Hand-over after the visit to a builder of rack-driven machine axes. They want an in-line geared servo motor with a pinion block: one unit that bolts to the bed and drives a slide by its rack. They take 400 a year. Aim for a works cost near EUR 1,200, with tooling spread over three years.

**Duty**
- Motor: 750 W, on their 400 V servo inverter. Geared output: 60 N m peak, at most 20 arcmin backlash.
- At the rack: 3 kN peak either way, 800 N continuous, 0.7 m/s. With the power off it must hold 2.5 kN.
- The inverter reads a two-pole resolver and PTC thermistors, and switches 24 V. Their cables end in M23 plugs.

**Room and surroundings**
- At most 550 mm long, 160 wide and 180 high, with room for the plugs inside that height. At most 20 kg, since one fitter lifts it in.
- Coolant spray, so IP56. Chips fall off the rack on to the drive.

**What it fits**
- Rack: module 2, straight teeth facing down, 30 mm wide, running across the drive. Its pitch line is 78 mm above the seat.
- Seat: four M8 screws from below on 124 x 76 mm, the long side along the drive, and two 8 mm dowels at opposite corners of 84 x 76. The rack's centre plane lies 35 mm from the screw pattern's centre, toward the free end. The seat is open under the rack. It ends 130 mm behind the rack's plane, where the bed drops 40 mm.
- Rack guard: needs a flat 120 mm above the seat, with four M6 threads on 84 x 45 mm, centred 76 mm behind the rack's plane.
- Other machines take the geared motor alone. They have an H7 recess of 110 mm and four M8 on a 130 mm circle, and need a keyed shaft end 20 k6 x 40.

**Service**
- A worn pinion must be changed with the rack left in place.

---

**From the rack back to the motor**

I start at the rack. An 18-tooth pinion of module 2 is just above the 17 teeth where undercutting begins, and has a pitch radius of 18 mm. That puts the drive's axis 60 mm above the seat. At 60 N m it pushes 60 / 0.018 = 3.33 kN, and with the 20 degree pressure angle the shaft sees 3.33 / cos 20 = 3.55 kN. For 0.7 m/s it must turn at 371 rpm.

A 750 W motor at 4,500 rpm gives 1.6 N m. I expect about 5.7 N m peak from a stator with a 36 mm bore and a 60 mm stack. With 97 % efficiency, 60 N m needs a ratio of at least 10.85, and the speed allows 12.1 at most. I take 57/18 x 48/14 = 10.86.

One stage would need a wheel of 14 x 10.86 = 152 teeth. At module 1.25 that is 190 mm across, against 160 mm of room. A planetary set would fit, but its ring gear can't be hobbed, and 20 arcmin doesn't call for one. So I use two helical stages, out to a countershaft and back, both on 40 mm centres. The output then lies in line with the motor. The countershaft hangs below, and the case reaches 80 mm under the axis, 20 mm below the seat, where the bed has dropped 40.

The second stage carries most. Its tooth force is 18 N m / 9.06 mm = 2.0 kN. Over 20 mm of face at module 1.25 that is 80 MPa, or roughly 340 MPa at the root with tooth form and notch counted. Case-hardened 16MnCr5 stands about 600 there when the load reverses; the pressure on the flanks is still to be worked out. Both countershaft gears are right-handed, so their thrusts oppose: 534 - 217 = 317 N is left for two 6201 bearings.

A small coupling between motor and gears would add about 35 mm, and the pinion would need a shaft with two bearings of its own, 20 mm more. That takes 55 of the 66 mm left under the length limit, and costs more. Instead the first pinion has a shank pressed into the rotor shaft. At its loosest the fit is 0.010 mm tight, which gives about 67 MPa over 10.5 mm of length. With friction of 0.1 it holds 9 N m against 5.7, less what the ground faces lose as they smooth down. A knurl on the tip backs it up; what both hold is to be tested.

**Keeping the rack's push off the gears**

The cheap layout is a pinion on the 20 mm shaft end. It would load the front output bearing with 3.55 x 103 / 60.5 = 6.0 kN, and a bored pinion would have only 2.7 mm between keyway and tooth root. I give the pinion its own shaft in the block, with a bearing on each side of the rack. The 6202 at the free end then takes 3.55 x 42.8 / 78.8 = 1.9 kN and the 6204 takes 1.6 kN. A jaw coupling passes torque only. The block's 110 mm recess sits on the gear unit's spigot and lines up the shafts, and the same spigot and shaft end serve the customer's other machines.

The mass limit settles the block's material. It holds about 1.74 litres of metal: 4.7 kg in aluminium, 12.5 kg in iron. Iron would bring the unit to about 24.2 kg. So it is 6061, milled on all sides, with recess, chamber and both bearing seats cut in one set-up. The rack passes through a slot 44 mm wide, and a 25 mm drain under the pinion lets coolant and chips out. The 42 mm bore alone would clear the pinion's tips by 1 mm, and a thicker chip would jam there. So one more cut, down through the slot, mills a trough 56 mm wide and 27 mm below the axis. It clears the tips by at least 7 mm, as much as the slot leaves beside the teeth.

At the seat, each screw carries a quarter of 3.33 kN, plus up to 0.4 kN because the pinion stands 35 mm off the pattern's centre. That makes 1.2 kN. The push, 78 mm up, also tips the block, which takes 3.33 x 78 / 76 x 97 / 124 = 2.7 kN off a screw's preload of about 17 kN. At a friction of 0.14 an 8.8 M8 still grips with 2.0 kN, before the dowels count.

**The motor, closed against spray**

The housing is a sawn length of 6063 extrusion, 74 mm square, bored 64 mm for the stack. Behind the stack the bore is 62 mm. At 64 mm the connectors' inner M3 holes would break through; at 62 mm they keep 0.9 mm and stay blind. The stack is 120 stamped laminations, 48,000 a year, which pays for a follow-on die. They are bonded and shrunk in. Magnets stand in three rings, each turned a third of a slot pitch, so that most of the cogging cancels.

For holding I fit a 5 N m permanent-magnet brake behind the front shield: 5 x 10.86 / 0.018 = 3.0 kN at the rack. Its leads run in a stiff sleeve through a notch in the stack and plug themselves in as the stator goes home. The resolver sits under the rear cover. Two angled M23 connectors keep the plugs flat along the motor. Upright plugs with their cable bends would not fit in the 63 mm the height limit leaves above it.

O-rings seal the shields, connectors, rear cover, round flange and block recess. Lip seals close the motor toward the oil, the gear unit's output and both sides of the rack pinion.

**Making 400 a year**

The cost aim rules out die casting: a die would be spread over only 1,200 units. Gear case and cover are sand-cast iron, and the front shield is sand-cast A356. The bearing plate is milled from cast bar, and the rear shield and rear cover are turned. Gears are hobbed to size and case-hardened with their flanks unground, unless the backlash test calls for grinding; bores, journals and shank are ground. Bearings, seals, brake, resolver, connectors and coupling are bought.

**Assembly and service**

Countershaft, output shaft and bearing plate are pressed together into one set, which slides into the case from the rear. Shims set the play, then the cover goes on with sealant. In the motor, the rotor is pressed into the front shield, the stator comes over it, and the rear shield and four long tie screws close it. The motor's pinion is turned into mesh and four stud nuts hold the joint. The block plugs on last.

Before a pinion is changed, the slide must rest on a locking pin good for 2.5 kN, because the brake comes away with the motor. The pin belongs on the machine, so its builder has to provide it. To change a pinion, the fitter takes off the end cap and circlip, undoes four flange screws, pulls the geared motor back 54 mm, clear of the block, and lifts it away. The pinion shaft follows through a 42 mm bore, which its 40 mm tips just pass. Rack and block stay put. For refitting, 24 V must open the brake, so that the output can turn until the coupling's jaws find their gaps. The locking pin stays in until the flange screws are tight and the brake has closed again.

**Check against the brief**

The design can't be released until the stack is pinned or bonded in its housing, quotes have settled the cost, the trough has been tried with the customer's chips, and the slide's locking pin and buffers are agreed with the machine's builder.

- 750 W, 400 V: 754 W at 4,500 rpm by calculation; to be tested.
- 60 N m peak: 5.7 x 10.86 x 0.97 = 60.0, with nothing spare; to be tested. If it falls short, the stack must be longer. The coupling is also rated at 60 N m, so for shocks it has only the short overload that jaw couplings usually allow, 2 x 60 = 120 N m. The motor pinion's fit can slip sooner, at 9 x 10.86 x 0.97 = 95 N m, or less once its faces have smoothed down. The slide needs buffers that keep a hard stop within both; its shock is still to be worked out. The coupling carries the brake's hold on the slide too, but if the spider tears, the jaws meet and still hold.
- Rack force 3 kN: 3.33 kN if that torque is reached; to be tested.
- 800 N continuous: 936 N calculated; to be tested for heating.
- 0.7 m/s: met, 0.78.
- Holding 2.5 kN: 3.0 by the brake's rating; its maker has to confirm the 4.1 N m needed when hot.
- Backlash 20 arcmin: 0.1 mm in each mesh gives about 14, before hardening distortion; to be tested.
- Size: met, 484 x 140 x 156 mm; with M23 plugs about 28 mm across, 158 high.
- Mass 20 kg: I estimate 16.4 and allow up to 18 for the castings; to be weighed.
- IP56: to be tested.
- Inverter signals and M23 plugs: met, by a two-pole resolver, three PTCs, a 24 V brake and two M23.
- Rack, seat, guard and bare-flange interfaces: met. Pitch line 60 + 18 = 78 mm up; M8 on 124 x 76, dowels on 84 x 76, centre 35 mm off; guard face 120 up, M6 on 84 x 45, 76 mm back; spigot 110, M8 on 130, shaft 20 k6 x 40.
- Pinion change with the rack in place: met, provided that the slide is locked first.
- EUR 1,200: not costed; quotes for parts and tooling must settle it before release. Sand castings, extrusion and unground flanks serve it.

There are three weak spots, of which I accept only the last. The stack is only 0.061 mm tight at worst, and an 80 K rise takes 0.056 of it. Some 7 K more would free it, so the design must also pin or bond it in the housing. A chip thicker than the 7 mm under the pinion, or a tangle of thin ones, can still jam in the trough; whether it must be wider still is to be tried with the customer's chips. Unground flanks will be noisier than ground ones.

design.py (build123d, millimetres) builds the pieces and their assembly, and ends with product, the parts list, where each made piece names the folder of its shop programs. Its other words: bodies: what moves as one, the first standing still; joins: how the copies of a body hold; joints: a tree, each at 0 in the pose drawn; couples: gears, screws, belts and cables; cables: drawn only; order: each copy with the way it comes from, and how far; show: about six seconds of the product at work; stands: false if it is held, hung or bolted down; mounted: what a wall, door or bench holds; part_of: the larger machine; yearly: how many are made in a year; spec: the ratings, loads, sizes and flows of such a product; drives: what moves each axis; tolerances: datums, sizes and fits that matter, by piece. Part 1 of 3:

FILE: design.py
"""Inline helical servo geared motor with a pinion block.

Each piece is built about its own origin, with +Z along the drive toward the output and +Y up.
Names that begin with X_ are stations along the drive, from the joint between motor and gear unit.
"""

import math
from collections import namedtuple

from build123d import *


# ---- Fits and edges
EDGE = 0.5  # lead-in on every seat, spigot and shaft step
SEAT_OVER = 0.01  # k5 to m5 under a bearing or a coupling hub
PRESS_OVER, SMALL_PRESS_OVER = 0.03, 0.02  # shrink and press fits between ground faces: over 18 mm, and under
SHRINK_OVER = 0.12  # the stack in its aluminium housing, which grows 0.06 more when the motor is hot
SPIGOT_UNDER = 0.04  # inside the motor
# Bands [under, over] on the sizes as drawn
SPIGOT_BAND = [-0.01, 0.013]  # both IEC 60072 flanges, in H7 recesses: j6, with 0.001 more under for the lathe
SHAFT_END_BAND = [-0.008, 0.005]  # 20 k6
SHANK_BAND, KNURL_BAND = [-0.001, 0.008], [-0.03, 0.03]  # the input pinion: 9 r6 in an H6 bore
BRAKE_SEAT_BAND = [-0.002, 0.011]  # 20 r6 in the brake hub's H6 bore
STACK_BAND = [-0.04, 0.045]  # in the housing's H6 bore
REGISTER_POSITION = 0.04  # the output spigot and the block's recess, each to its bearing's seat
PITCH = {3: 0.5, 4: 0.7, 5: 0.8, 6: 1, 8: 1.25}
CLEAR = {3: 3.4, 4: 4.5, 6: 6.6, 8: 9}
COUNTERBORE = {3: 6, 4: 7.5, 6: 11}
RELIEF_W, RELIEF_DEPTH = 2, 0.2  # run-out for the grinding wheel
CENTRE_D = 3.5  # mouth of a shaft's centre hole

# ---- Standard parts
Bearing = namedtuple("Bearing", "d outside width")
B6004, B6201, B6202 = Bearing(20, 42, 12), Bearing(12, 32, 10), Bearing(15, 35, 11)
B6204, B6205 = Bearing(20, 47, 14), Bearing(25, 52, 15)
Clip = namedtuple("Clip", "groove slot t lug back hole gap")  # DIN 471 and DIN 472
CLIP_12, CLIP_15 = Clip(11.5, 1.1, 1, 3.3, 1.8, 1.7, 3.3), Clip(14.3, 1.1, 1, 3.6, 2.2, 1.7, 3.3)
CLIP_20, CLIP_25 = Clip(19, 1.3, 1.2, 4, 2.6, 2, 3.6), Clip(23.9, 1.3, 1.2, 4.4, 3, 2, 4.2)
CLIP_35, CLIP_52 = Clip(37, 1.6, 1.5, 5.4, 3.4, 2.5, 6.8), Clip(55, 2.15, 2, 6.7, 4.7, 2.5, 7.6)
Key = namedtuple("Key", "width length in_shaft in_hub")  # DIN 6885 A
RESOLVER_KEY, FIRST_KEY, WHEEL_KEY = Key(3, 10, 1.8, 1.4), Key(4, 16, 2.5, 1.8), Key(6, 20, 3.5, 2.8)
OUTPUT_KEY, PINION_KEY = Key(6, 32, 3.5, 2.8), Key(6, 25, 3.5, 2.8)
Ring = namedtuple("Ring", "bore cord groove_w groove_depth")  # O-rings, squeezed by a fifth
SHIELD_RING, COVER_RING, FLANGE_RING = Ring(61, 1.5, 2, 1.2), Ring(54, 1.5, 2, 1.2), Ring(100, 2, 2.5, 1.6)
SOCKET_RING = Ring(18, 1.5, 2, 1.2)
Plug = namedtuple("Plug", "d pitch length collar collar_t socket ring ring_t")  # DIN 908 on a DIN 7603 ring
FILLER, DRAIN = Plug(18, 1.5, 12, 23, 4, 8, 22, 1.5), Plug(10, 1, 8, 14, 3, 5, 13.5, 1)
Seal = namedtuple("Seal", "d outside width nose")  # DIN 3760; each track is a step of its own, over which no bearing is pressed
MOTOR_SEAL, OUTPUT_SEAL = Seal(14, 30, 7, 12.1), Seal(24, 52, 7, 21.5)
PINION_SEAL, END_SEAL = Seal(30, 42, 7, 27.3), Seal(22, 35, 6, 19.6)
LEAD_IN_ANGLE = 25  # from a track's nose up to its diameter
DOWEL_D, DOWEL_L, DOWEL_PROUD, DOWEL_TIGHT, DOWEL_SLIP = 5, 16, 6, 4.99, 5.01  # an m6 dowel is 0.004 to 0.012 over its size
DOWEL_IN_CASE, DOWEL_IN_PLATE = DOWEL_L - DOWEL_PROUD + 0.8, DOWEL_PROUD + 0.8
Shim = namedtuple("Shim", "bore outside")  # DIN 988; each is picked at assembly from 0.1 to 1 thick
SHIM_15, SHIM_20, SHIM_22, SHIM_25, SHIM_42 = Shim(15, 21), Shim(20, 28), Shim(22, 32), Shim(25, 35), Shim(42, 52)
SHIM_T = 0.5
WAVE_OUTSIDE, WAVE_BORE, WAVE_T, WAVE_HIGH = 31.6, 26.4, 0.4, 1.6
LockWasher = namedtuple("LockWasher", "outside section t")  # DIN 127 B, pressed flat
LOCK_3, LOCK_8 = LockWasher(6.2, 1.3, 0.8), LockWasher(14.8, 3, 2)
CLAMP_WASHER_T, WASHER_8_T, PORT_RING_T, EARTH_TAG_T = 0.8, 1.6, 1, 0.8

# ---- Gears: normal module, teeth, helix angle (+ is right-handed), profile shift, face width, depth of the hard case
Gear = namedtuple("Gear", "module teeth helix shift width case")
INPUT_PINION, FIRST_WHEEL = Gear(1, 18, -20, 0.2, 13.5, 0.2), Gear(1, 57, 20, -0.11, 12, 0.2)
COUNTER_PINION, OUTPUT_WHEEL = Gear(1.25, 14, 15, 0.3, 22, 0.25), Gear(1.25, 48, -15, -0.39, 20, 0.25)
RACK_PINION = Gear(2, 18, 0, 0, 30, 0.45)  # mates with a DIN 867 rack, module 2
PRESSURE_ANGLE, BACKLASH, CENTRES = 20, 0.05, 40
RATIO = FIRST_WHEEL.teeth / INPUT_PINION.teeth * OUTPUT_WHEEL.teeth / COUNTER_PINION.teeth

# ---- Motor, outside
MOTOR_W, BEVEL = 74, 7.5
ROUND_D, ROUND_T, ROUND_SPIGOT_D, ROUND_SPIGOT_L, STUD_CIRCLE = 140, 9, 95, 2.5, 115  # IEC 60072 flange FF115
NECK_L, NECK_FILLET, HOUSING_L, REAR_SHIELD_T = 18, 2, 139, 7
REAR_COVER_D, REAR_COVER_T, REAR_BOSS_D, REAR_BOSS_T = 72, 10, 28, 1
X_HOUSING_FRONT = -ROUND_T - NECK_L
X_HOUSING = X_HOUSING_FRONT - HOUSING_L
X_REAR_COVER = X_HOUSING - REAR_SHIELD_T
X_TEST_PORT, X_CONNECTOR, CONNECTOR_Y = -17, -149.5, 14.5
TIE_AT, TIE_L, TIE_THREAD_L, TIE_SUNK, TIE_THREAD = 29, 150, 20, 4, 11
STUD_L, STUD_IN = 35, 12
LABEL_L, LABEL_W, X_LABEL, FILM_T = 76, 37, -71, 0.2
ROUND_STICKER_D, ROUND_STICKER_AT = 15, (-123, -18)
WARNING_SIDE, WARNING_AT = 16, (-124.5, -2)

# ---- Angled M23 connectors
SOCKET_FLANGE, SOCKET_FLANGE_T, SOCKET_HOLES, SOCKET_NECK_D, SOCKET_H = 25.7, 2.5, 19.8, 21, 8
ELBOW_D, ELBOW_AXIS, ELBOW_REACH, MOUTH_D, MOUTH_END = 25, 26.5, 24, 23, 39.5
ELBOW_BEVEL, MOUTH_THREAD_FROM, MOUTH_PITCH, MOUTH_TURNS, MOUTH_RING_DEPTH = 1.5, 29, 1, 10, 0.1
LEAD_WAY_D, LEAD_WAY_L, INSERT_D, INSERT_FROM, INSERT_TO = 16, 18, 19, 20, 28

# ---- Motor, inside
STATOR_D, STATOR_SHOULDER_D, STATOR_BORE = 64, 62, 36  # behind the stack the wall is thicker, for the connectors' blind threads
LAMINATIONS, LAMINATION_T, SLOTS, POLES = 120, 0.5, 18, 6
TOOTH_W, SLOT_MOUTH, SLOT_FROM, SLOT_TO, NOTCH_W, NOTCH_TO = 3, 1.8, 19.4, 27.5, 4, 29.6
STACK_L = LAMINATIONS * LAMINATION_T
END_WINDING_L, END_WINDING_D, END_WINDING_BORE = 12, 59, 38.5
X_STACK = -130
CORE_BORE, CORE_D, MAGNET_T, MAGNET_ARC, BANDAGE_T = 20, 28, 3, 50, 0.4
MAGNET_RINGS = 3  # each stands a third of a slot pitch further round, so that their cogging cancels to under 1% of the rated torque
MAGNET_L, SKEW_STEP = STACK_L / MAGNET_RINGS, 360 / SLOTS / MAGNET_RINGS
SHIELD_SPIGOT_L = 4
X_FRONT_BEARING, X_REAR_BEARING = -18, -155
X_BRAKE = X_HOUSING_FRONT - SHIELD_SPIGOT_L
BRAKE_D, BRAKE_L, BRAKE_CIRCLE, BRAKE_SCREW_SEAT = 54, 19, 45, 3  # holds three times the motor's rated torque
BRAKE_PILOT_D, BRAKE_PILOT_L = B6202.outside - SPIGOT_UNDER, 2  # centres the brake in the mouth of the bearing's seat
ARMATURE_T, BRAKE_HUB_D, BRAKE_HUB_L, BRAKE_GAP = 3.5, 28, 9, 0.2
X_BRAKE_HUB = X_BRAKE - BRAKE_L - BRAKE_GAP - BRAKE_HUB_L  # a shim behind the hub sets the air gap
# The brake's leads lie in a stiff sleeve in the stack's notch; its socket meets the plug on the brake as the stator goes home.
Contact = namedtuple("Contact", "length width height")
SLEEVE_W, SLEEVE_H, SLEEVE_WALL, SLEEVE_IN_SOCKET = 3.8, 1.8, 0.3, 3
SLEEVE_WAY_TO = 31.6  # a keyway in the housing, in line with the notch, takes the sleeve's rear end
BRAKE_SOCKET, BRAKE_PLUG, BRAKE_NOSE = Contact(9, 7, 4.2), Contact(6, 7, 5.5), Contact(4, 5, 2.4)
PLUG_TOP, PLUG_PLAY, PLUG_KEY = 31.8, 0.1, 0.8  # both halves are round on top, inside the housing's bore
X_SLEEVE, X_BRAKE_SOCKET = X_STACK - END_WINDING_L - 1, -49
PLUG_FLOAT = 1  # end play between plug and socket, so that the housing seats on the shield and not on them
X_BRAKE_PLUG = X_BRAKE_SOCKET + BRAKE_SOCKET.length + PLUG_FLOAT
CLOCK_PIN_D, CLOCK_PIN_L, CLOCK_PIN_IN, CLOCK_HOLE_D = 3, 16, 6, 3.1  # enters the housing before plug and spigot do
CLOCK_HOLE_L = CLOCK_PIN_L - CLOCK_PIN_IN + 1
VENT_D, VENT_AT, VENT_L, TEST_PORT_THREAD = 4, 27, 18, 7
SMALL_THREAD, REAR_COVER_THREAD = 7, 4.5  # depths of the M3 threads
SOCKET_THREAD, SOCKET_CORE = 4.3, 5.3  # blind and flat-bottomed, so that no water passes the connectors' O-rings
RESOLVER_D, RESOLVER_L, RESOLVER_BORE, RESOLVER_ROTOR_D, RESOLVER_CAP_D, RESOLVER_CAP_L = 37, 16, 10, 20, 33, 3  # size 15
PILOT_D, PILOT_L, RESOLVER_PROUD = 53, 1.8, 0.2  # the resolver stands proud of the pilot, so that the washers clamp it
X_PILOT = X_REAR_COVER - PILOT_L
X_RESOLVER = X_PILOT - RESOLVER_PROUD
HUB_FOOT_D, HUB_D, HUB_HOLE_D, LEAD_HOLE_D = 54, 39, 26, 6  # the resolver's plug and the earth tag each pass a lead hole
COVER_ROOM, NUT_ROOM_D, NUT_ROOM, COVER_SCREW_SUNK = 7.5, 20, 9.5, 3.5
RESOLVER_SOCKET, RESOLVER_PLUG, RESOLVER_PLUG_IN = Contact(8, 6.2, 4.8), Contact(7, 4.6, 3.6), 4
RESOLVER_SOCKET_R, RESOLVER_SOCKET_ANGLE, EARTH_TAG_TURN, EARTH_TAG_L = 22.2, 18, 70, 8.5
THERMISTOR_AT, THERMISTOR_ANGLES, THERMISTOR_SIZE = 24, (-10, 10, 30), (4, 4, 3)
X_ROTOR, X_MOTOR_TRACK, X_ROTOR_END, X_INPUT_TEETH = -181.5, -4, 13, 15.5
X_MOTOR_SEAL = ROUND_SPIGOT_L - MOTOR_SEAL.width - EDGE
# The pinion's ground shank centres it; the hard, straight knurl on its tip cuts into the rotor shaft's soft bore, at any angle.
SHANK_D, SHANK_L, KNURL_BORE, KNURL_L, KNURL_OVER = 9, 18, 8, 5, 0.08
SHANK_SEAT_L, SHANK_BORE_L = SHANK_L - KNURL_L + 1, SHANK_L + 1.5
X_SHIELD_CLIP, X_ROTOR_CLIP = X_FRONT_BEARING - SHIM_T, X_FRONT_BEARING + B6202.width + SHIM_T

# ---- Gear unit, outside
AXIS_H, CASE_TOP, CASE_W = 80, 62, 97
RING_T, COVER_T = 6, 12.5
BODY_L, CASE_NECK_L, FLANGE_T = 63.5, 29, 11
SIDE_BEVEL, CORNER_BEVEL = 2, 3.5  # cast on the flange's back
SCREW_SEAT_FROM, SCREW_SEAT_SUNK, SCREW_SEAT_R = 37.5, 2, 8  # milled into the four corners of the flange's back
FLANGE_W, FLANGE_D, FLANGE_CIRCLE, SPIGOT_D, SPIGOT_L = 124, 160, 130, 110, 3  # IEC 60072 flange FF130, cut square
NECK_D, TOP_RIB_W, SIDE_RIB_W, CAST_FILLET, FLARE_R = 82, 35, 43, 3, 5
BOTTOM_RIB_W = 44
X_CASE = COVER_T  # the cover lies on the case iron to iron, on a film of anaerobic flange sealant
X_FLANGE = X_CASE + BODY_L + CASE_NECK_L
X_BLOCK, X_SCREW_SEAT = X_FLANGE + FLANGE_T, X_FLANGE + SCREW_SEAT_SUNK
X_FILLER, FILLER_SEAT_D, FILLER_SUNK = 70.5, 24, 2.5
X_DRAIN, DRAIN_DOWN, DRAIN_SEAT_D, DRAIN_SUNK, DRAIN_THREAD, DRAIN_DEPTH, FILLER_DEPTH = 55, 70, 15, 5.5, 15.5, 27, 19  # the drain's bore reaches the sump's floor
RATING_L, RATING_W, RATING_T, X_RATING, RIVET_AT, RIVET_D, RIVET_L = 76, 31, 0.5, 32, 34, 2, 5

# ---- Gear unit, inside
ROOM_W, ROOM_TOP, ROOM_BOTTOM, ROOM_CROSS_W, ROOM_CROSS_H = 68, 55, 74, 85, 68
LEDGE_GAP, WHEEL_ROOM_D, FRONT_ROOM_TOP, SHAFT_WAY_D, OIL_WAY_W = 54, 69, 47, 38, 22
NECK_ROOM_W, NECK_ROOM_H = 64, 32
X_LEDGE, X_FRONT_WALL, X_OIL_WAY, CORE_FILLET = 43, 70, 88, 2.5
COVER_HOLE_D, COVER_RECESS_L, COVER_SCREW_SEAT, COVER_SCREW_THREAD = 56, 3, 8.5, 14
PLATE_W, PLATE_H, PLATE_T, PLATE_R, PLATE_LOBE_D, PLATE_PLAY, PLATE_SCREW_SUNK = 82, 62, 15, 8, 44, 1, 6.5
X_PLATE, COUNTER_HOLE_D, PLATE_SCREW_THREAD = 30, 27, 14
X_PLATE_SEAT = X_PLATE + PLATE_T
X_COUNTERSHAFT, X_FIRST_WHEEL, X_COUNTER_REAR, X_COUNTER_TEETH, X_COUNTER_FRONT = 13.5, 16, 33, 46, 72
FIRST_HUB_D, OUTPUT_HUB_D, OUTPUT_WHEEL_BORE, SPACER_D = 22, 32, 22, 27
FIRST_WHEEL_BORE = round(B6201.d + SEAT_OVER - SMALL_PRESS_OVER, 2)  # on the bearing's journal
X_OUTPUT_SHAFT, X_OUTPUT_WHEEL, X_COLLAR, X_OUTPUT_BEARING = 30, 47, 71, 92
X_OUTPUT_REAR, X_OUTPUT_CLIPS = X_PLATE_SEAT - B6004.width, X_OUTPUT_BEARING + B6205.width + SHIM_T
SHAFT_END_D, SHAFT_END_L, END_THREAD = 20, 40, 16
X_SPIGOT = X_BLOCK + SPIGOT_L
X_SHAFT_END = X_SPIGOT + 3  # the shoulder on which the coupling's hub stops
X_OUTPUT_TRACK, X_OUTPUT_SEAL = 110.5, X_SPIGOT - OUTPUT_SEAL.width - EDGE

# ---- Block
# It stands on the machine's seat with four M8, which straddle the pinion, and two dowels of 8; the seat is open under the drain.
# At the peak rack force, 3.3 kN either way, a screw passes 1.2 kN at most and grips with 2.4 kN
# The rack is the machine's, and so is its guard, which takes the top's four M6 and the small pin hole
BLOCK_W, BLOCK_BEVEL, BLOCK_L, SLOT_W, WALL_T, SLOT_FLOOR, WALL_TOP = 120, 10, 115, 44, 25, 3, 23
BLOCK_END = BLOCK_L + SLOT_W + WALL_T
TOP_HOLES_Z, TOP_HOLES_X, TOP_THREAD = (19, 103), 22.5, 12
TOP_SINK_D, WALL_EDGE = 7, 1
PIN_HOLE_AT, PIN_HOLE_D, PIN_HOLE_L = (6, 82), 3, 6
FOOT_X, FOOT_HOLES_Z, FOOT_THREAD, FOOT_DOWELS_Z, FOOT_DOWEL_D, FOOT_DOWEL_L = 38, (40, 164), 16, (60, 144), 8, 13
RECESS_L, FLANGE_THREAD, CHAMBER_D, CHAMBER_L, CAP_T = 3.3, 16, 64, 87, 5
TROUGH_D, TROUGH_DRAIN_D = PINION_SEAL.outside, 25  # water and chips fall out under the pinion
TROUGH_W, TROUGH_DEPTH, TROUGH_R = 56, 27, 8  # under the teeth it is wider than the bore: 7 clear of them, so that chips don't jam
COUPLING_D, COUPLING_HUB_L, COUPLING_GAP, JAW_L, JAW_BORE, SPIDER_BORE, SET_SCREW_AT = 55, 30, 18, 16, 33, 27, 12  # size 24
JAW_LEAD_IN, HUB_EDGE = 1.5, 0.2
RECESS_D = SPIGOT_D  # lines the pinion up with the output shaft, within the 0.1 that the coupling takes
RECESS_RING = FLANGE_RING._replace(groove_depth=FLANGE_RING.groove_depth - (RECESS_L - SPIGOT_L))  # seals on the spigot's face
SPACER_L, SPACER_BORE, SPACER_EDGE = X_OUTPUT_WHEEL - X_PLATE_SEAT, B6004.d + 0.1, 0.2
X_RACK_PINION = X_SHAFT_END + COUPLING_HUB_L + COUPLING_GAP
X_FAR_HUB = X_RACK_PINION + COUPLING_HUB_L
# The large bearing stops on the block's shoulder and the small one on a circlip; a shim under the shaft's end circlip sets the play
X_PINION_BEARING, X_END_BEARING = X_FAR_HUB + SPACER_L + CLIP_20.t, X_BLOCK + 167.5
X_PINION_SEAL, X_END_SEAL = X_PINION_BEARING + B6204.width, X_BLOCK + BLOCK_L + SLOT_W + EDGE
X_END_CLIP = X_END_BEARING + B6202.width + SHIM_T
X_RACK_TEETH = X_BLOCK + BLOCK_L + (SLOT_W - RACK_PINION.width) / 2


def polar(radius, *angles):
    return [(radius * math.cos(math.radians(a)), radius * math.sin(math.radians(a))) for a in angles]


def steps_from(station, *steps):
    """Steps of (diameter, station where it ends), measured from a piece's own origin."""
    return [(d, round(end - station, 3)) for d, end in steps]


def pitch_d(gear):
    return gear.module * gear.teeth / math.cos(math.radians(gear.helix))


def tip_d(gear):
    return round(pitch_d(gear) + 2 * gear.module * (1 + gear.shift), 2)


def twist(gear, length):
    """Degrees by which a tooth winds on over a length."""
    return math.degrees(2 * length * math.tan(math.radians(gear.helix)) / pitch_d(gear))


def relief(d, z):
    return (d - 2 * RELIEF_DEPTH, z, RELIEF_W)


def snug_groove(clip, z, way=1):
    """The groove of a circlip that rests on a shim at z: its loaded flank leaves no play."""
    return (clip.groove, z + clip.t - clip.slot if way > 0 else z - clip.t, clip.slot)


# ---- Hole patterns
CORNERS = (45, 135, 225, 315)
STUDS, FLANGE_SCREWS = polar(STUD_CIRCLE / 2, *CORNERS), polar(FLANGE_CIRCLE / 2, *CORNERS)
TIE_SCREWS = polar(TIE_AT * math.sqrt(2), *CORNERS)
SOCKET_SCREWS = polar(SOCKET_HOLES / math.sqrt(2), *CORNERS)
BRAKE_SCREWS, REAR_COVER_SCREWS = polar(BRAKE_CIRCLE / 2, *CORNERS), polar(31.5, 0, 90, 180, 270)
CLAMP_SCREWS, LEAD_HOLES, EARTH_SCREW = polar(21.3, 90, 210, 330), polar(22.55, 120, 60), polar(22.4, 170)
CLOCK_PIN = (-20, -30.5)
COVER_SCREWS = [(40.5, 53), (-40.5, 53), (-40.5, -71), (40.5, -71)]
COVER_DOWELS, PLATE_DOWELS = [(41, -51), (-41, -51)], [(36.5, 15.5), (-36.5, -15.5)]
PLATE_SCREWS = [(34, 24), (-34, 24), (-34, -24), (34, -24)]
COUNTER_AXIS = (0, -CENTRES)
REAR_END = Rot(180, 0, 0)
# On the tops and undersides of the pieces: (across, along)
CONNECTORS = [(side * CONNECTOR_Y, X_CONNECTOR - X_HOUSING) for side in (-1, 1)]
CONNECTOR_SCREWS = [(x + u, z + v) for x, z in CONNECTORS for u, v in SOCKET_SCREWS]
RIVETS = [(side * RIVET_AT, X_RATING - X_CASE) for side in (-1, 1)]
TOP_HOLES = [(side * TOP_HOLES_X, z) for z in TOP_HOLES_Z for side in (-1, 1)]
FOOT_HOLES = [(side * FOOT_X, z) for z in FOOT_HOLES_Z for side in (-1, 1)]
FOOT_DOWELS = [(side * FOOT_X, z) for side, z in zip((-1, 1), FOOT_DOWELS_Z)]
TROUGH_DRAIN, TROUGH_DRAIN_L = (0, BLOCK_L + SLOT_W / 2), BLOCK_W / 2 - TROUGH_D / 3

# ---- Shafts: steps of (diameter, end) and grooves of (root diameter, start, width)
X_RESOLVER_SEAT = X_RESOLVER + 2  # the thread's undercut lies inside the resolver, clear of the nut
ROTOR_THREAD_D = 6
ROTOR_STEPS = steps_from(
    X_ROTOR, (ROTOR_THREAD_D, X_RESOLVER_SEAT), (RESOLVER_BORE - 0.02, X_RESOLVER + RESOLVER_L),
    (B6201.d + SEAT_OVER, X_REAR_BEARING + B6201.width), (17, X_STACK), (CORE_BORE + PRESS_OVER, X_STACK + STACK_L),
    (24, X_BRAKE_HUB - SHIM_T), (CORE_BORE + PRESS_OVER, X_BRAKE_HUB + BRAKE_HUB_L), (19, X_FRONT_BEARING), (B6202.d + SEAT_OVER, X_MOTOR_TRACK),
    (MOTOR_SEAL.d, X_ROTOR_END))
ROTOR_GROOVES = [(4.6, X_RESOLVER_SEAT - X_ROTOR - 1.6, 1.6), relief(RESOLVER_BORE, ROTOR_STEPS[1][1] - RELIEF_W),
                 relief(B6201.d, ROTOR_STEPS[2][1] - RELIEF_W), relief(CORE_BORE, ROTOR_STEPS[4][1] - RELIEF_W),
                 relief(CORE_BORE, ROTOR_STEPS[5][1]), relief(B6202.d, ROTOR_STEPS[7][1]),
                 snug_groove(CLIP_15, X_ROTOR_CLIP - X_ROTOR), relief(MOTOR_SEAL.d, ROTOR_STEPS[8][1])]
X_RESOLVER_KEY = X_RESOLVER + 8.5
X_INPUT_PINION = X_ROTOR_END - SHANK_L
INPUT_STEPS = steps_from(
    X_INPUT_PINION, (KNURL_BORE + KNURL_OVER, X_INPUT_PINION + KNURL_L), (SHANK_D + SMALL_PRESS_OVER, X_ROTOR_END), (14, X_INPUT_TEETH),
    (tip_d(INPUT_PINION), X_INPUT_TEETH + INPUT_PINION.width))
INPUT_GROOVES = [relief(SHANK_D, SHANK_L - RELIEF_W)]
COUNTER_SHOULDER_D = 15.5
COUNTER_STEPS = steps_from(
    X_COUNTERSHAFT, (B6201.d + SEAT_OVER, X_COUNTER_REAR + B6201.width), (COUNTER_SHOULDER_D, X_COUNTER_TEETH),
    (tip_d(COUNTER_PINION), X_COUNTER_TEETH + COUNTER_PINION.width), (COUNTER_SHOULDER_D, X_COUNTER_FRONT), (B6201.d + SEAT_OVER, X_COUNTER_FRONT + B6201.width))
COUNTER_GROOVES = [(CLIP_12.groove, X_FIRST_WHEEL - CLIP_12.slot - X_COUNTERSHAFT, CLIP_12.slot),
                   relief(B6201.d, COUNTER_STEPS[0][1] - RELIEF_W), relief(B6201.d, COUNTER_STEPS[3][1])]
X_FIRST_KEY = (X_FIRST_WHEEL + X_COUNTER_REAR) / 2
OUTPUT_STEPS = steps_from(
    X_OUTPUT_SHAFT, (B6004.d + SEAT_OVER, X_OUTPUT_WHEEL), (OUTPUT_WHEEL_BORE + PRESS_OVER, X_COLLAR), (30, X_OUTPUT_BEARING),
    (B6205.d + SEAT_OVER, X_OUTPUT_TRACK), (OUTPUT_SEAL.d, X_SHAFT_END), (SHAFT_END_D + SEAT_OVER, X_SHAFT_END + SHAFT_END_L))
OUTPUT_GROOVES = [(CLIP_20.groove, X_OUTPUT_REAR - CLIP_20.slot - X_OUTPUT_SHAFT, CLIP_20.slot), relief(B6004.d, OUTPUT_STEPS[0][1] - RELIEF_W),
                  relief(OUTPUT_WHEEL_BORE, OUTPUT_STEPS[1][1] - RELIEF_W), relief(B6205.d, OUTPUT_STEPS[2][1]),
                  snug_groove(CLIP_25, X_OUTPUT_CLIPS - X_OUTPUT_SHAFT), relief(OUTPUT_SEAL.d, OUTPUT_STEPS[3][1]), relief(SHAFT_END_D, OUTPUT_STEPS[4][1])]
X_WHEEL_KEY, X_OUTPUT_KEY = X_OUTPUT_WHEEL + 1 + WHEEL_KEY.length / 2, X_SHAFT_END + SHAFT_END_L / 2
RACK_STEPS = steps_from(
    X_RACK_PINION, (B6204.d + SEAT_OVER, X_PINION_SEAL), (PINION_SEAL.d, X_RACK_TEETH), (tip_d(RACK_PINION), X_RACK_TEETH + RACK_PINION.width),
    (END_SEAL.d, X_END_BEARING), (B6202.d + SEAT_OVER, X_END_CLIP + CLIP_15.t + 1.5))
RACK_GROOVES = [(CLIP_20.groove, X_PINION_BEARING - CLIP_20.slot - X_RACK_PINION, CLIP_20.slot),
                relief(B6204.d, RACK_STEPS[0][1] - RELIEF_W), relief(PINION_SEAL.d, RACK_STEPS[1][1] - RELIEF_W),
                relief(END_SEAL.d, RACK_STEPS[2][1]), relief(B6202.d, RACK_STEPS[3][1]), snug_groove(CLIP_15, X_END_CLIP - X_RACK_PINION)]
X_PINION_KEY = X_RACK_PINION + COUPLING_HUB_L / 2
# The ends of the tracks over which the lip seals come
ROTOR_NOSES, OUTPUT_NOSES = [(MOTOR_SEAL, ROTOR_STEPS[-1][1])], [(OUTPUT_SEAL, OUTPUT_STEPS[4][1])]
RACK_NOSES = [(PINION_SEAL, RACK_STEPS[0][1]), (END_SEAL, RACK_STEPS[3][1])]
FIRST_WHEEL_STEPS = [(tip_d(FIRST_WHEEL), FIRST_WHEEL.width), (FIRST_HUB_D, X_COUNTER_REAR - X_FIRST_WHEEL)]
OUTPUT_WHEEL_STEPS = [(tip_d(OUTPUT_WHEEL), OUTPUT_WHEEL.width), (OUTPUT_HUB_D, X_COLLAR - X_OUTPUT_WHEEL)]

# ---- Turned shields and covers
SHIELD_SPIGOT_D = STATOR_D - SPIGOT_UNDER
SHIELD_GROOVE_D = STATOR_D - 2 * SHIELD_RING.groove_depth
RING_FROM_FACE = 0.6  # land between a shield's face and its O-ring groove
MOTOR_CORNER_D = 96  # the round that the bevelled square is milled from
FRONT_SHIELD_STEPS = [(SHIELD_SPIGOT_D, X_HOUSING_FRONT), (MOTOR_CORNER_D, -ROUND_T), (ROUND_D, 0), (ROUND_SPIGOT_D, ROUND_SPIGOT_L)]
FRONT_SHIELD_BORE = [(B6202.outside, X_FRONT_BEARING + B6202.width), (MOTOR_SEAL.outside, ROUND_SPIGOT_L)]
FRONT_SHIELD_GROOVE = (SHIELD_GROOVE_D, X_HOUSING_FRONT - RING_FROM_FACE - SHIELD_RING.groove_w, SHIELD_RING.groove_w)
FRONT_CLIP_GROOVE = snug_groove(CLIP_35, X_SHIELD_CLIP, -1)
HOUSING_BORE = [(STATOR_D, SHIELD_SPIGOT_L + EDGE), (STATOR_SHOULDER_D, X_STACK - X_HOUSING), (STATOR_D, HOUSING_L)]
X_WAVE = X_REAR_BEARING - WAVE_HIGH
REAR_SHIELD_STEPS = steps_from(X_HOUSING, (PILOT_D - SPIGOT_UNDER, X_REAR_COVER), (MOTOR_CORNER_D, X_HOUSING), (SHIELD_SPIGOT_D, X_HOUSING + SHIELD_SPIGOT_L),
                               (HUB_FOOT_D, X_WAVE), (HUB_D, X_REAR_BEARING + B6201.width))
REAR_SHIELD_BORE = steps_from(X_HOUSING, (RESOLVER_D, X_RESOLVER + RESOLVER_L), (HUB_HOLE_D, X_WAVE), (B6201.outside, X_REAR_BEARING + B6201.width))
REAR_SHIELD_GROOVE = (SHIELD_GROOVE_D, RING_FROM_FACE, SHIELD_RING.groove_w)
REAR_COVER_STEPS = [(REAR_BOSS_D, -REAR_COVER_T), (REAR_COVER_D, 0)]
REAR_COVER_BORE = [(NUT_ROOM_D, -COVER_ROOM), (PILOT_D, 0)]

# ---- Bores of the case, the plate and the block
OUTPUT_RELIEF_D, OUTPUT_RELIEF_L, COUNTER_RELIEF_D, COUNTER_RELIEF_L = 45, 6, 22, 1.5  # the output's relief breaks into the oil way
X_COUNTER_FLOOR = X_COUNTER_FRONT + B6201.width + SHIM_T
CASE_CLIP_GROOVE = snug_groove(CLIP_52, X_OUTPUT_CLIPS - X_CASE)
BLOCK_BORE = [(RECESS_D, RECESS_L), (CHAMBER_D, CHAMBER_L), (B6204.outside, X_PINION_SEAL - X_BLOCK), (TROUGH_D, BLOCK_L + SLOT_W), (B6202.outside, BLOCK_END)]
BLOCK_CLIP_GROOVE = snug_groove(CLIP_35, X_END_BEARING - X_BLOCK, -1)


# ======== Sketches and cutters that several pieces share

def contour(start, steps, side=1, edge=EDGE):
    """Points (radius, z) along a turned outside (side 1) or bore (side -1), with its outer corners chamfered."""
    radii = [-side * math.inf, *(d / 2 for d, _ in steps), -side * math.inf]
    points = []
    for before, r, after, (_, end) in zip(radii, radii[1:], radii[2:], steps):
        first, last = (min(edge, max(side * (r - other), 0)) for other in (before, after))
        points += [(r - side * first, start), (r, start + first), (r, end - last), (r - side * last, end)]
        start = end
    return [p for p, q in zip(points, [None, *points]) if q is None or math.dist(p, q) > 1e-6]


def shaft_contour(steps, noses=()):
    """A shaft's contour; at each nose (seal, end of its track) the chamfer is that seal's shallow lead-in."""
    points = contour(0, steps)
    for seal, end in noses:
        length = round((seal.d - seal.nose) / 2 / math.tan(math.radians(LEAD_IN_ANGLE)), 1)
        moved = {(seal.d / 2 - EDGE, end): (seal.nose / 2, end), **{(seal.d / 2, end + way * EDGE): (seal.d / 2, end + way * length) for way in (-1, 1)}}
        points = [next((to for at, to in moved.items() if math.dist(at, p) < 1e-6), p) for p in points]
    return points


def half_section(outside, bore=None):
    """The face between a contour and a bore, or the axis, to be revolved."""
    inside = bore or [(0, outside[0][1]), (0, outside[-1][1])]
    points = [*outside, *reversed(inside)]
    with BuildSketch(Plane.XZ) as section:
        with BuildLine():
            Polyline(*[p for p, q in zip(points, [points[-1], *points]) if math.dist(p, q) > 1e-6], close=True)
        make_face()
    return section.sketch


def groove_section(groove, to_d):
    """A groove (root diameter, start, width) that is open toward the diameter to_d."""
    root, start, width = groove
    return half_section([(root / 2, start), (root / 2, start + width)], [(to_d / 2, start), (to_d / 2, start + width)])


def face_groove_section(ring):
    """An O-ring's groove in a face at z = 0 that looks along +Z."""
    middle = ring.bore + ring.cord
    return groove_section((middle - ring.groove_w, -ring.groove_depth, ring.groove_depth), middle + ring.groove_w)


def bevelled(width, height, bevel, up=0):
    with BuildSketch() as outline:
        with Locations((0, up)):
            Rectangle(width, height)
        chamfer(outline.vertices(), bevel)
    return outline.sketch


def case_outline():
    with BuildSketch() as outline:
        add(bevelled(CASE_W, CASE_TOP + AXIS_H, BEVEL, (CASE_TOP - AXIS_H) / 2))
        fillet(outline.vertices(), CAST_FILLET)
    return outline.sketch


def flange_outline():
    with BuildSketch() as outline:
        Rectangle(FLANGE_W, FLANGE_W)
        Circle(FLANGE_D / 2, mode=Mode.INTERSECT)
        fillet(outline.vertices(), CAST_FILLET)
    return outline.sketch


def drill_point(d):
    return d / 2 * math.tan(math.radians(20))


def drilled(d, depth):
    """A blind hole down from z = 0."""
    with BuildPart() as hole:
        revolve(half_section([(0, -depth - drill_point(d)), (d / 2, -depth), (d / 2, 0)]), Axis.Z)
    return hole.part


def seat(d, depth):
    """A flat-bottomed bore down from z = 0, with its lead-in."""
    with BuildPart() as bore:
        revolve(half_section([(d / 2, -depth), (d / 2, -EDGE), (d / 2 + EDGE, 0)]), Axis.Z)
    return bore.part


def core_depth(d, depth):
    return depth + 3 * PITCH[d]


def tapped(d, depth):
    """A blind thread down from z = 0, with its core hole."""
    with BuildPart() as hole:
        add(drilled(round(d - PITCH[d], 1), core_depth(d, depth)))
        Cylinder(d / 2, depth, align=(Align.CENTER, Align.CENTER, Align.MAX))
    return hole.part


def centre_holes(*places):
    """The 60 degree centres between which a shaft is ground."""
    with BuildPart() as cone:
        revolve(half_section([(0, -CENTRE_D / 2 / math.tan(math.radians(30))), (CENTRE_D / 2, 0)]), Axis.Z)
    return [place * cone.part for place in places]


def from_front(points, z):
    return [Location((x, y, z)) for x, y in points]


def from_rear(points, z):
    return [Location((x, y, z), (180, 0, 0)) for x, y in points]


def from_top(points, y):
    return [Location((x, y, z), (-90, 0, 0)) for x, z in points]


def from_bottom(points, y):
    return [Location((x, y, z), (90, 0, 0)) for x, z in points]


def keyed_section(contact, play=0.0):
    """The section of a plug; one corner is cut off, so that it goes in one way only."""
    with BuildSketch() as section:
        Rectangle(contact.width + 2 * play, contact.height + 2 * play)
        chamfer(section.vertices().group_by(Axis.Y)[0].sort_by(Axis.X)[0], PLUG_KEY)
    return section.sketch


def keyway(key, d, z):
    """The floor of a closed keyway on the +X side of a shaft."""
    with BuildSketch(Plane((d / 2 - key.in_shaft, 0, z), x_dir=(0, 0, 1), z_dir=(1, 0, 0))) as floor:
        SlotOverall(key.length, key.width)
    return floor.sketch


def hub_keyway(key, d):
    with BuildSketch() as way:
        Rectangle(d / 2 + key.in_hub, key.width, align=(Align.MIN, Align.CENTER))
    return way.sketch


def tooth_gaps(gear, start):
    """The involute gaps of a gear whose first tooth points along +X where the teeth start."""
    m, pitch_r = gear.module, pitch_d(gear) / 2
    normal = math.radians(PRESSURE_ANGLE)
    transverse = math.atan(math.tan(normal) / math.cos(math.radians(gear.helix)))
    base, root, top, round_r = pitch_r * math.cos(transverse), pitch_r - m * (1.25 - gear.shift), tip_d(gear) / 2 + 0.1 * m, 0.3 * m
    half_gap = (math.pi / 2 - 2 * gear.shift * math.tan(normal)) / gear.teeth + BACKLASH / (2 * pitch_r)

    def flank(r, side):
        angle = math.acos(min(base / r, 1))
        half = half_gap + math.tan(angle) - angle - math.tan(transverse) + transverse
        half -= (round_r - math.sqrt(round_r**2 - max(root + round_r - r, 0) ** 2 + 1e-12)) / r
        return r * math.cos(half), side * r * math.sin(half)

    radii = [root, root + 0.1 * m, *(root + round_r + (top - root - round_r) * k / 6 for k in range(7))]
    with BuildSketch() as gap:
        with BuildLine():
            for side in (-1, 1):
                Spline(*[flank(r, side) for r in radii])
            ThreePointArc(flank(root, -1), (root, 0), flank(root, 1))
            ThreePointArc(flank(top, -1), (top, 0), flank(top, 1))
        make_face()
    run_out = 0.2  # the gap starts and ends clear of the faces
    length = gear.width + 2 * run_out
    if gear.helix:
        cutter = Solid.extrude_linear_with_rotation(gap.face(), (0, 0, 0), (0, 0, length), twist(gear, length))
    else:
        cutter = Solid.extrude(gap.face(), (0, 0, length))
    return [Location((0, 0, start - run_out), (0, 0, (k + 0.5) * 360 / gear.teeth - twist(gear, run_out))) * cutter for k in range(gear.teeth)]


# ======== Motor

def make_front_shield():
    with BuildPart() as shield:
        revolve(half_section(contour(X_BRAKE, FRONT_SHIELD_STEPS), contour(X_BRAKE, FRONT_SHIELD_BORE, -1)), Axis.Z)
        with BuildSketch(Plane.XY.offset(-ROUND_T)):  # the neck is flush with the housing
            Circle(MOTOR_CORNER_D / 2 + 1)
            add(bevelled(MOTOR_W, MOTOR_W, BEVEL), mode=Mode.SUBTRACT)
        extrude(amount=-NECK_L, mode=Mode.SUBTRACT)
        fillet(shield.edges().filter_by(GeomType.LINE).filter_by_position(Axis.Z, -ROUND_T - 0.01, -ROUND_T + 0.01), NECK_FILLET)
        revolve(groove_section(FRONT_SHIELD_GROOVE, STATOR_D + 1), Axis.Z, mode=Mode.SUBTRACT)
        revolve(groove_section(FRONT_CLIP_GROOVE, MOTOR_SEAL.outside), Axis.Z, mode=Mode.SUBTRACT)
        revolve(face_groove_section(FLANGE_RING), Axis.Z, mode=Mode.SUBTRACT)
        with Locations(*STUDS):
            Hole(CLEAR[8] / 2)
        with Locations(*from_rear(TIE_SCREWS, X_HOUSING_FRONT)):
            add(tapped(4, TIE_THREAD), mode=Mode.SUBTRACT)
        with Locations(*from_rear([CLOCK_PIN], X_HOUSING_FRONT)):
            add(drilled(CLOCK_PIN_D, CLOCK_PIN_IN), mode=Mode.SUBTRACT)
        with Locations(*from_rear(BRAKE_SCREWS, X_BRAKE)):
            add(tapped(3, SMALL_THREAD), mode=Mode.SUBTRACT)
        with Locations(*from_rear([(0, VENT_AT)], X_BRAKE)):  # joins the leak-test port to the motor's inside
            add(drilled(VENT_D, VENT_L), mode=Mode.SUBTRACT)
        with Locations(*from_top([(0, X_TEST_PORT)], MOTOR_W / 2)):
            add(tapped(5, TEST_PORT_THREAD), mode=Mode.SUBTRACT)
    return shield.part


def make_motor_housing():
    with BuildPart() as housing:
        extrude(bevelled(MOTOR_W, MOTOR_W, BEVEL), HOUSING_L)
        revolve(half_section(housing_bore()), Axis.Z, mode=Mode.SUBTRACT)
        with BuildSketch():  # the keyway for the brake leads' sleeve
            Rectangle(NOTCH_W, SLEEVE_WAY_TO, align=(Align.CENTER, Align.MIN))
        extrude(amount=X_STACK - X_HOUSING, mode=Mode.SUBTRACT)
        with Locations(*TIE_SCREWS):
            Hole(CLEAR[4] / 2, HOUSING_L)
        with Locations(*from_front([CLOCK_PIN], HOUSING_L)):
            add(drilled(CLOCK_HOLE_D, CLOCK_HOLE_L), mode=Mode.SUBTRACT)
        with Locations(*from_top(CONNECTORS, MOTOR_W / 2)):
            Hole(LEAD_WAY_D / 2, LEAD_WAY_L)
        with Locations(*from_top(CONNECTOR_SCREWS, MOTOR_W / 2)):
            CounterBoreHole((3 - PITCH[3]) / 2, 3 / 2, SOCKET_THREAD, SOCKET_CORE)
    return housing.part


def housing_bore():
    """Chamfered at both mouths; the stator's shoulder stays square."""
    sharp = contour(0, HOUSING_BORE, -1, 0)
    chamfered = contour(0, HOUSING_BORE, -1)
    return [*chamfered[:2], *sharp[1:-1], *chamfered[-2:]]


def make_rear_shield():
    rear = X_PILOT - X_HOUSING
    with BuildPart() as shield:
        revolve(half_section(contour(rear, REAR_SHIELD_STEPS), contour(rear, REAR_SHIELD_BORE, -1)), Axis.Z)
        extrude(bevelled(MOTOR_W, MOTOR_W, BEVEL), 40, both=True, mode=Mode.INTERSECT)
        revolve(groove_section(REAR_SHIELD_GROOVE, STATOR_D + 1), Axis.Z, mode=Mode.SUBTRACT)
        revolve(Pos(Z=-REAR_SHIELD_T) * REAR_END * face_groove_section(COVER_RING), Axis.Z, mode=Mode.SUBTRACT)  # inside the cover's screws
        with Locations(*from_rear(TIE_SCREWS, -REAR_SHIELD_T)):
            CounterBoreHole(CLEAR[4] / 2, COUNTERBORE[4] / 2, TIE_SUNK)
        with Locations(*from_rear(REAR_COVER_SCREWS, -REAR_SHIELD_T)):
            add(tapped(3, REAR_COVER_THREAD), mode=Mode.SUBTRACT)
        with Locations(*from_rear(CLAMP_SCREWS + EARTH_SCREW, rear)):
            add(tapped(3, SMALL_THREAD), mode=Mode.SUBTRACT)
        with Locations(*LEAD_HOLES):
            Hole(LEAD_HOLE_D / 2)
    return shield.part


def make_rear_cover():
    with BuildPart() as cover:
        revolve(half_section(contour(-REAR_COVER_T - REAR_BOSS_T, REAR_COVER_STEPS)), Axis.Z)
        revolve(half_section(rear_cover_bore()), Axis.Z, mode=Mode.SUBTRACT)
        with Locations(*from_rear(REAR_COVER_SCREWS, -REAR_COVER_T)):
            CounterBoreHole(CLEAR[3] / 2, COUNTERBORE[3] / 2, COVER_SCREW_SUNK)
    return cover.part


def rear_cover_bore():
    return [(NUT_ROOM_D / 2, -NUT_ROOM), *contour(-NUT_ROOM, REAR_COVER_BORE, -1, 0.3)[2:]]


def slot_corners():
    """A slot on +X between two parallel teeth, from its mouth round its floor and back."""
    flank = lambda r: (r, r * math.tan(math.pi / SLOTS) - TOOTH_W / 2 / math.cos(math.pi / SLOTS))
    half = [(STATOR_BORE / 2 - 1, SLOT_MOUTH / 2), (SLOT_FROM - 0.6, SLOT_MOUTH / 2), flank(SLOT_FROM), flank(SLOT_TO - 0.8), (SLOT_TO, flank(SLOT_TO)[1] - 0.9)]
    return [*[(x, -y) for x, y in half], *reversed(half)]


def make_lamination():
    with BuildPart() as lamination:
        with BuildSketch():
            Circle((STATOR_D + SHRINK_OVER) / 2)
            Circle(STATOR_BORE / 2, mode=Mode.SUBTRACT)
            with PolarLocations(0, SLOTS):
                Polygon(*slot_corners(), align=None, mode=Mode.SUBTRACT)
            with Locations((0, NOTCH_TO)):  # lines the laminations up on the stacking mandrel, and takes the brake's leads
                Rectangle(NOTCH_W, NOTCH_W, align=(Align.CENTER, Align.MIN), mode=Mode.SUBTRACT)
        extrude(amount=LAMINATION_T)
    return lamination.part


def make_winding():
    """Three phases in star, 78 turns a slot. Coil sides, slot liners and the laced and taped end turns are one solid"""
    with BuildPart() as winding:
        with BuildSketch(Plane.XZ) as ends:
            with Locations(*[((END_WINDING_D + END_WINDING_BORE) / 4, z) for z in (-END_WINDING_L / 2, STACK_L + END_WINDING_L / 2)]):
                Rectangle((END_WINDING_D - END_WINDING_BORE) / 2, END_WINDING_L)
            fillet(ends.vertices().group_by(Axis.Y)[0] + ends.vertices().group_by(Axis.Y)[-1], 2.5)
        revolve(axis=Axis.Z)
        with BuildSketch(mode=Mode.PRIVATE) as side:
            Polygon(*slot_corners()[2:-2], align=None)
            offset(amount=-0.1, kind=Kind.INTERSECTION)
        with BuildSketch():
            with PolarLocations(0, SLOTS):
                add(side.sketch)
        extrude(amount=STACK_L)
    return winding.part


def make_thermistor():
    """The bead in its double insulating sleeve."""
    with BuildPart() as bead:
        Box(*THERMISTOR_SIZE, align=(Align.CENTER, Align.CENTER, Align.MAX))
        fillet(bead.edges().filter_by(Axis.Z), 1)
    return bead.part


def make_rotor_shaft():
    length = X_ROTOR_END - X_ROTOR
    with BuildPart() as shaft:
        revolve(half_section(shaft_contour(ROTOR_STEPS, ROTOR_NOSES)), Axis.Z)
        for groove in ROTOR_GROOVES:
            revolve(groove_section(groove, 30), Axis.Z, mode=Mode.SUBTRACT)
        with Locations((0, 0, length)):
            add(drilled(KNURL_BORE, SHANK_BORE_L), mode=Mode.SUBTRACT)
            add(drilled(SHANK_D, SHANK_SEAT_L), mode=Mode.SUBTRACT)
            CounterSinkHole(SHANK_D / 2, SHANK_D / 2 + EDGE, 1, 60)
        add(centre_holes(REAR_END), mode=Mode.SUBTRACT)
        extrude(keyway(RESOLVER_KEY, RESOLVER_BORE, X_RESOLVER_KEY - X_ROTOR), RESOLVER_KEY.width, mode=Mode.SUBTRACT)
    return shaft.part


def make_rotor_core():
    with BuildPart() as core:
        revolve(half_section(contour(0, [(CORE_D, STACK_L)]), contour(0, [(CORE_BORE, STACK_L)], -1)), Axis.Z)
    return core.part


def make_magnet():
    with BuildPart() as magnet:
        revolve(groove_section((CORE_D, 0, MAGNET_L), CORE_D + 2 * MAGNET_T), Axis.Z, MAGNET_ARC)
    return magnet.part


def make_bandage():
    return flat_ring(CORE_D + 2 * MAGNET_T, CORE_D + 2 * (MAGNET_T + BANDAGE_T), STACK_L)


def plug_outline(contact):
    """The section of the brake's plug or socket, under the housing's bore."""
    with BuildSketch() as outline:
        with Locations((0, PLUG_TOP)):
            Rectangle(contact.width, contact.height, align=(Align.CENTER, Align.MAX))
        Circle(PLUG_TOP, mode=Mode.INTERSECT)
    return outline.sketch


def nose_plane(z):
    return Plane((0, PLUG_TOP - BRAKE_SOCKET.height / 2, z))


def sleeve_outline(wall=0.0):
    with BuildSketch() as outline:
        with Locations((0, NOTCH_TO + SLEEVE_H / 2)):
            SlotOverall(SLEEVE_W - 2 * wall, SLEEVE_H - 2 * wall)
    return outline.sketch


def make_lead_sleeve():
    with BuildPart() as sleeve:
        with BuildSketch():
            add(sleeve_outline())
            add(sleeve_outline(SLEEVE_WALL), mode=Mode.SUBTRACT)
        extrude(amount=X_BRAKE_SOCKET + SLEEVE_IN_SOCKET - X_SLEEVE)
    return sleeve.part

def make_brake_socket():
    """Its two spring contacts are left off"""
    with BuildPart() as socket:
        extrude(plug_outline(BRAKE_SOCKET), BRAKE_SOCKET.length)
        extrude(sleeve_outline(), SLEEVE_IN_SOCKET, mode=Mode.SUBTRACT)
        extrude(sleeve_outline(SLEEVE_WALL), BRAKE_SOCKET.length - BRAKE_NOSE.length, mode=Mode.SUBTRACT)
        extrude(nose_plane(BRAKE_SOCKET.length) * keyed_section(BRAKE_NOSE, PLUG_PLAY), -BRAKE_NOSE.length, mode=Mode.SUBTRACT)
    return socket.part


def make_brake_magnet():
    """Magnet and coil, with the back on z = 0, the pilot beyond it and the coil's plug on top."""
    plug = X_BRAKE_PLUG - X_BRAKE
    with BuildPart() as nose:
        extrude(nose_plane(plug) * keyed_section(BRAKE_NOSE), -BRAKE_NOSE.length)
        chamfer(nose.edges().group_by(Axis.Z)[0], EDGE)
    with BuildPart() as magnet:
        revolve(half_section(contour(-BRAKE_L, [(BRAKE_D, 0), (BRAKE_PILOT_D, BRAKE_PILOT_L)]), contour(-BRAKE_L, [(CORE_BORE + 2, BRAKE_PILOT_L)], -1)), Axis.Z)
        revolve(groove_section((BRAKE_CIRCLE - 8, -BRAKE_L, 0.5), BRAKE_HUB_D), Axis.Z, mode=Mode.SUBTRACT)  # the potted coil, between the poles
        extrude(Plane.XY.offset(plug) * plug_outline(BRAKE_PLUG), BRAKE_PLUG.length)
        add(nose.part)
        with Locations(*from_rear(BRAKE_SCREWS, -BRAKE_L)):
            CounterBoreHole(CLEAR[3] / 2, COUNTERBORE[3] / 2, BRAKE_L - BRAKE_SCREW_SEAT)
    return magnet.part


def make_brake_armature():
    with BuildPart() as armature:
        revolve(half_section(contour(0, [(BRAKE_HUB_D, BRAKE_HUB_L - ARMATURE_T), (BRAKE_D, BRAKE_HUB_L)]), contour(0, [(CORE_BORE, BRAKE_HUB_L)], -1)), Axis.Z)
    return armature.part


def make_resolver_stator():
    with BuildPart() as stator:
        revolve(half_section(contour(-RESOLVER_CAP_L, [(RESOLVER_CAP_D, 0), (RESOLVER_D - SPIGOT_UNDER, RESOLVER_L)], edge=0.2),
                             contour(-RESOLVER_CAP_L, [(RESOLVER_ROTOR_D + 0.6, RESOLVER_L)], -1)), Axis.Z)
    return stator.part


def make_resolver_rotor():
    with BuildPart() as rotor:
        revolve(half_section(contour(0, [(RESOLVER_ROTOR_D, RESOLVER_L)]), contour(0, [(RESOLVER_BORE, RESOLVER_L)], -1, 0.2)), Axis.Z)
        extrude(hub_keyway(RESOLVER_KEY, RESOLVER_BORE), RESOLVER_L, mode=Mode.SUBTRACT)
    return rotor.part


def make_resolver_socket():
    """On the resolver's own leads; its mouth is on z = 0. The pins are left off"""
    with BuildPart() as socket:
        Box(RESOLVER_SOCKET.width, RESOLVER_SOCKET.height, RESOLVER_SOCKET.length, align=(Align.CENTER, Align.CENTER, Align.MAX))
        extrude(keyed_section(RESOLVER_PLUG), -RESOLVER_PLUG_IN, mode=Mode.SUBTRACT)
    return socket.part


def make_resolver_plug():
    with BuildPart() as plug:
        extrude(keyed_section(RESOLVER_PLUG), RESOLVER_PLUG.length)
        chamfer(plug.edges().group_by(Axis.Z)[0], 0.3)
    return plug.part


def make_earth_tag():
    with BuildPart() as tag:
        with BuildSketch():
            Circle(2.75)
            Rectangle(7, 2.6, align=(Align.MIN, Align.CENTER))
            Circle(1.6, mode=Mode.SUBTRACT)
        extrude(amount=EARTH_TAG_T)
        with Locations(Location((EARTH_TAG_L - 2, 0, 1.7), (0, 90, 0))):
            Cylinder(1.7, 4)
    return tag.part


# The connectors stand on z = 0 and point along +X.
def make_connector_base():
    with BuildPart() as base:
        with BuildSketch():
            RectangleRounded(SOCKET_FLANGE, SOCKET_FLANGE, 3)
        extrude(amount=SOCKET_FLANGE_T)
        Cylinder(SOCKET_NECK_D / 2, SOCKET_H + 4, align=(Align.CENTER, Align.CENTER, Align.MIN))
        Hole(LEAD_WAY_D / 2)
        revolve(mirror(face_groove_section(SOCKET_RING), Plane.XY, mode=Mode.PRIVATE), Axis.Z, mode=Mode.SUBTRACT)
        with Locations(*SOCKET_SCREWS):
            Hole(3.2 / 2)
    return base.part


def make_connector_elbow():
    r = ELBOW_D / 2
    with BuildPart() as elbow:
        with BuildSketch(Plane.YZ.offset(-r)):
            with Locations((0, ELBOW_AXIS)):
                Circle(r - 0.5)
                ridge = [(r, 0), (r, 4.5), (r - 1, 5), (r - 2.5, 9), (4.5, r - 0.8), (4.5, r)]
                Polygon(*ridge, *[(-u, v) for u, v in reversed(ridge)], align=None)
        extrude(amount=r + ELBOW_REACH)
        with BuildSketch():  # the back follows the upright barrel
            Circle(r)
            Rectangle(ELBOW_REACH, ELBOW_D, align=(Align.MIN, Align.CENTER))
        extrude(amount=ELBOW_AXIS + r, mode=Mode.INTERSECT)
        with BuildSketch(Plane.XZ):  # the bevel on the back of the ridge
            with Locations((-r, ELBOW_AXIS + r)):
                RegularPolygon(ELBOW_BEVEL, 4)
        extrude(amount=r, both=True, mode=Mode.SUBTRACT)
        revolve(half_section([(r - 1, SOCKET_H), (r, SOCKET_H + 1), (r, ELBOW_AXIS)]), Axis.Z)
        with Locations((0, 0, SOCKET_H)):
            Hole(SOCKET_NECK_D / 2, 4)
            Hole(LEAD_WAY_D / 2, ELBOW_AXIS - SOCKET_H)
        with Locations(Location((0, 0, ELBOW_AXIS), (0, 90, 0))):
            Sphere(LEAD_WAY_D / 2 + 0.5, mode=Mode.SUBTRACT)
            Cylinder(LEAD_WAY_D / 2 - 0.2, ELBOW_REACH, align=(Align.CENTER, Align.CENTER, Align.MIN), mode=Mode.SUBTRACT)
        with Locations(Location((ELBOW_REACH, 0, ELBOW_AXIS), (0, 90, 0))):
            Hole(SOCKET_NECK_D / 2, ELBOW_REACH - INSERT_FROM)
    return elbow.part


def make_connector_mouth():
    """The M23 x 1 sleeve, along +Z from the upright barrel's axis. Its thread is drawn as shallow rings"""
    with BuildPart() as mouth:
        revolve(half_section(contour(INSERT_FROM, [(SOCKET_NECK_D, ELBOW_REACH + 2), (MOUTH_D, MOUTH_END)]), contour(INSERT_FROM, [(INSERT_D, MOUTH_END)], -1, 0.3)), Axis.Z)
        with BuildSketch(Plane.XZ):
            with Locations(*[(MOUTH_D / 2, MOUTH_THREAD_FROM + k * MOUTH_PITCH) for k in range(MOUTH_TURNS)]):
                Polygon((-MOUTH_RING_DEPTH, 0), (0, -0.4 * MOUTH_PITCH), (MOUTH_RING_DEPTH, 0), (0, 0.4 * MOUTH_PITCH), align=None)
        revolve(axis=Axis.Z, mode=Mode.SUBTRACT)
    return mouth.part


def connector_insert(*rings):
    """An insulator with rings of (pin diameter, places)."""
    with BuildPart() as insert:
        with Locations((0, 0, INSERT_FROM)):
            Cylinder(INSERT_D / 2, INSERT_TO - INSERT_FROM, align=(Align.CENTER, Align.CENTER, Align.MIN))
        with BuildSketch(Plane.XY.offset(INSERT_TO)):
            for d, places in rings:
                with Locations(*places):
                    Circle(d / 2)
        extrude(amount=8)
    return insert.part


def make_power_insert():
    return connector_insert((2, polar(5.5, 0, 60, 120, 180, 240, 300)))


def make_signal_insert():
    return connector_insert((1, polar(6, *range(0, 360, 40))), (1, polar(2.2, 0, 120, 240)))


def make_motor_label():
    with BuildPart() as label:
        with BuildSketch():
            RectangleRounded(LABEL_L, LABEL_W, 3)
        extrude(amount=FILM_T)
    return label.part


def make_round_sticker():
    with BuildPart() as sticker:
        Cylinder(ROUND_STICKER_D / 2, FILM_T, align=(Align.CENTER, Align.CENTER, Align.MIN))
    return sticker.part


def make_warning_sticker():
    with BuildPart() as sticker:
        with BuildSketch() as outline:
            RegularPolygon(WARNING_SIDE / math.sqrt(3), 3)
            fillet(outline.vertices(), 1)
        extrude(amount=FILM_T)
    return sticker.part


# ======== Gear unit

def neck_notches(lean=0.0):
    """The four corners that are open between the neck's ribs. The side ribs thin outward by lean."""
    reach = FLANGE_D / 2 + 10
    with BuildSketch() as notches:
        Rectangle(2 * reach, 2 * reach)
        Circle(NECK_D / 2, mode=Mode.SUBTRACT)
        Rectangle(TOP_RIB_W, reach, align=(Align.CENTER, Align.MIN), mode=Mode.SUBTRACT)
        Rectangle(BOTTOM_RIB_W, reach, align=(Align.CENTER, Align.MAX), mode=Mode.SUBTRACT)
        rib = [(x, SIDE_RIB_W / 2 + lean * (NECK_D / 2 - abs(x))) for x in (reach, 0, -reach)]
        Polygon(*rib, *[(-x, -y) for x, y in rib], align=None, mode=Mode.SUBTRACT)
        fillet([v for v in notches.vertices() if math.hypot(v.X, v.Y) < NECK_D / 2 + 1], CAST_FILLET + 1)
    return notches.sketch
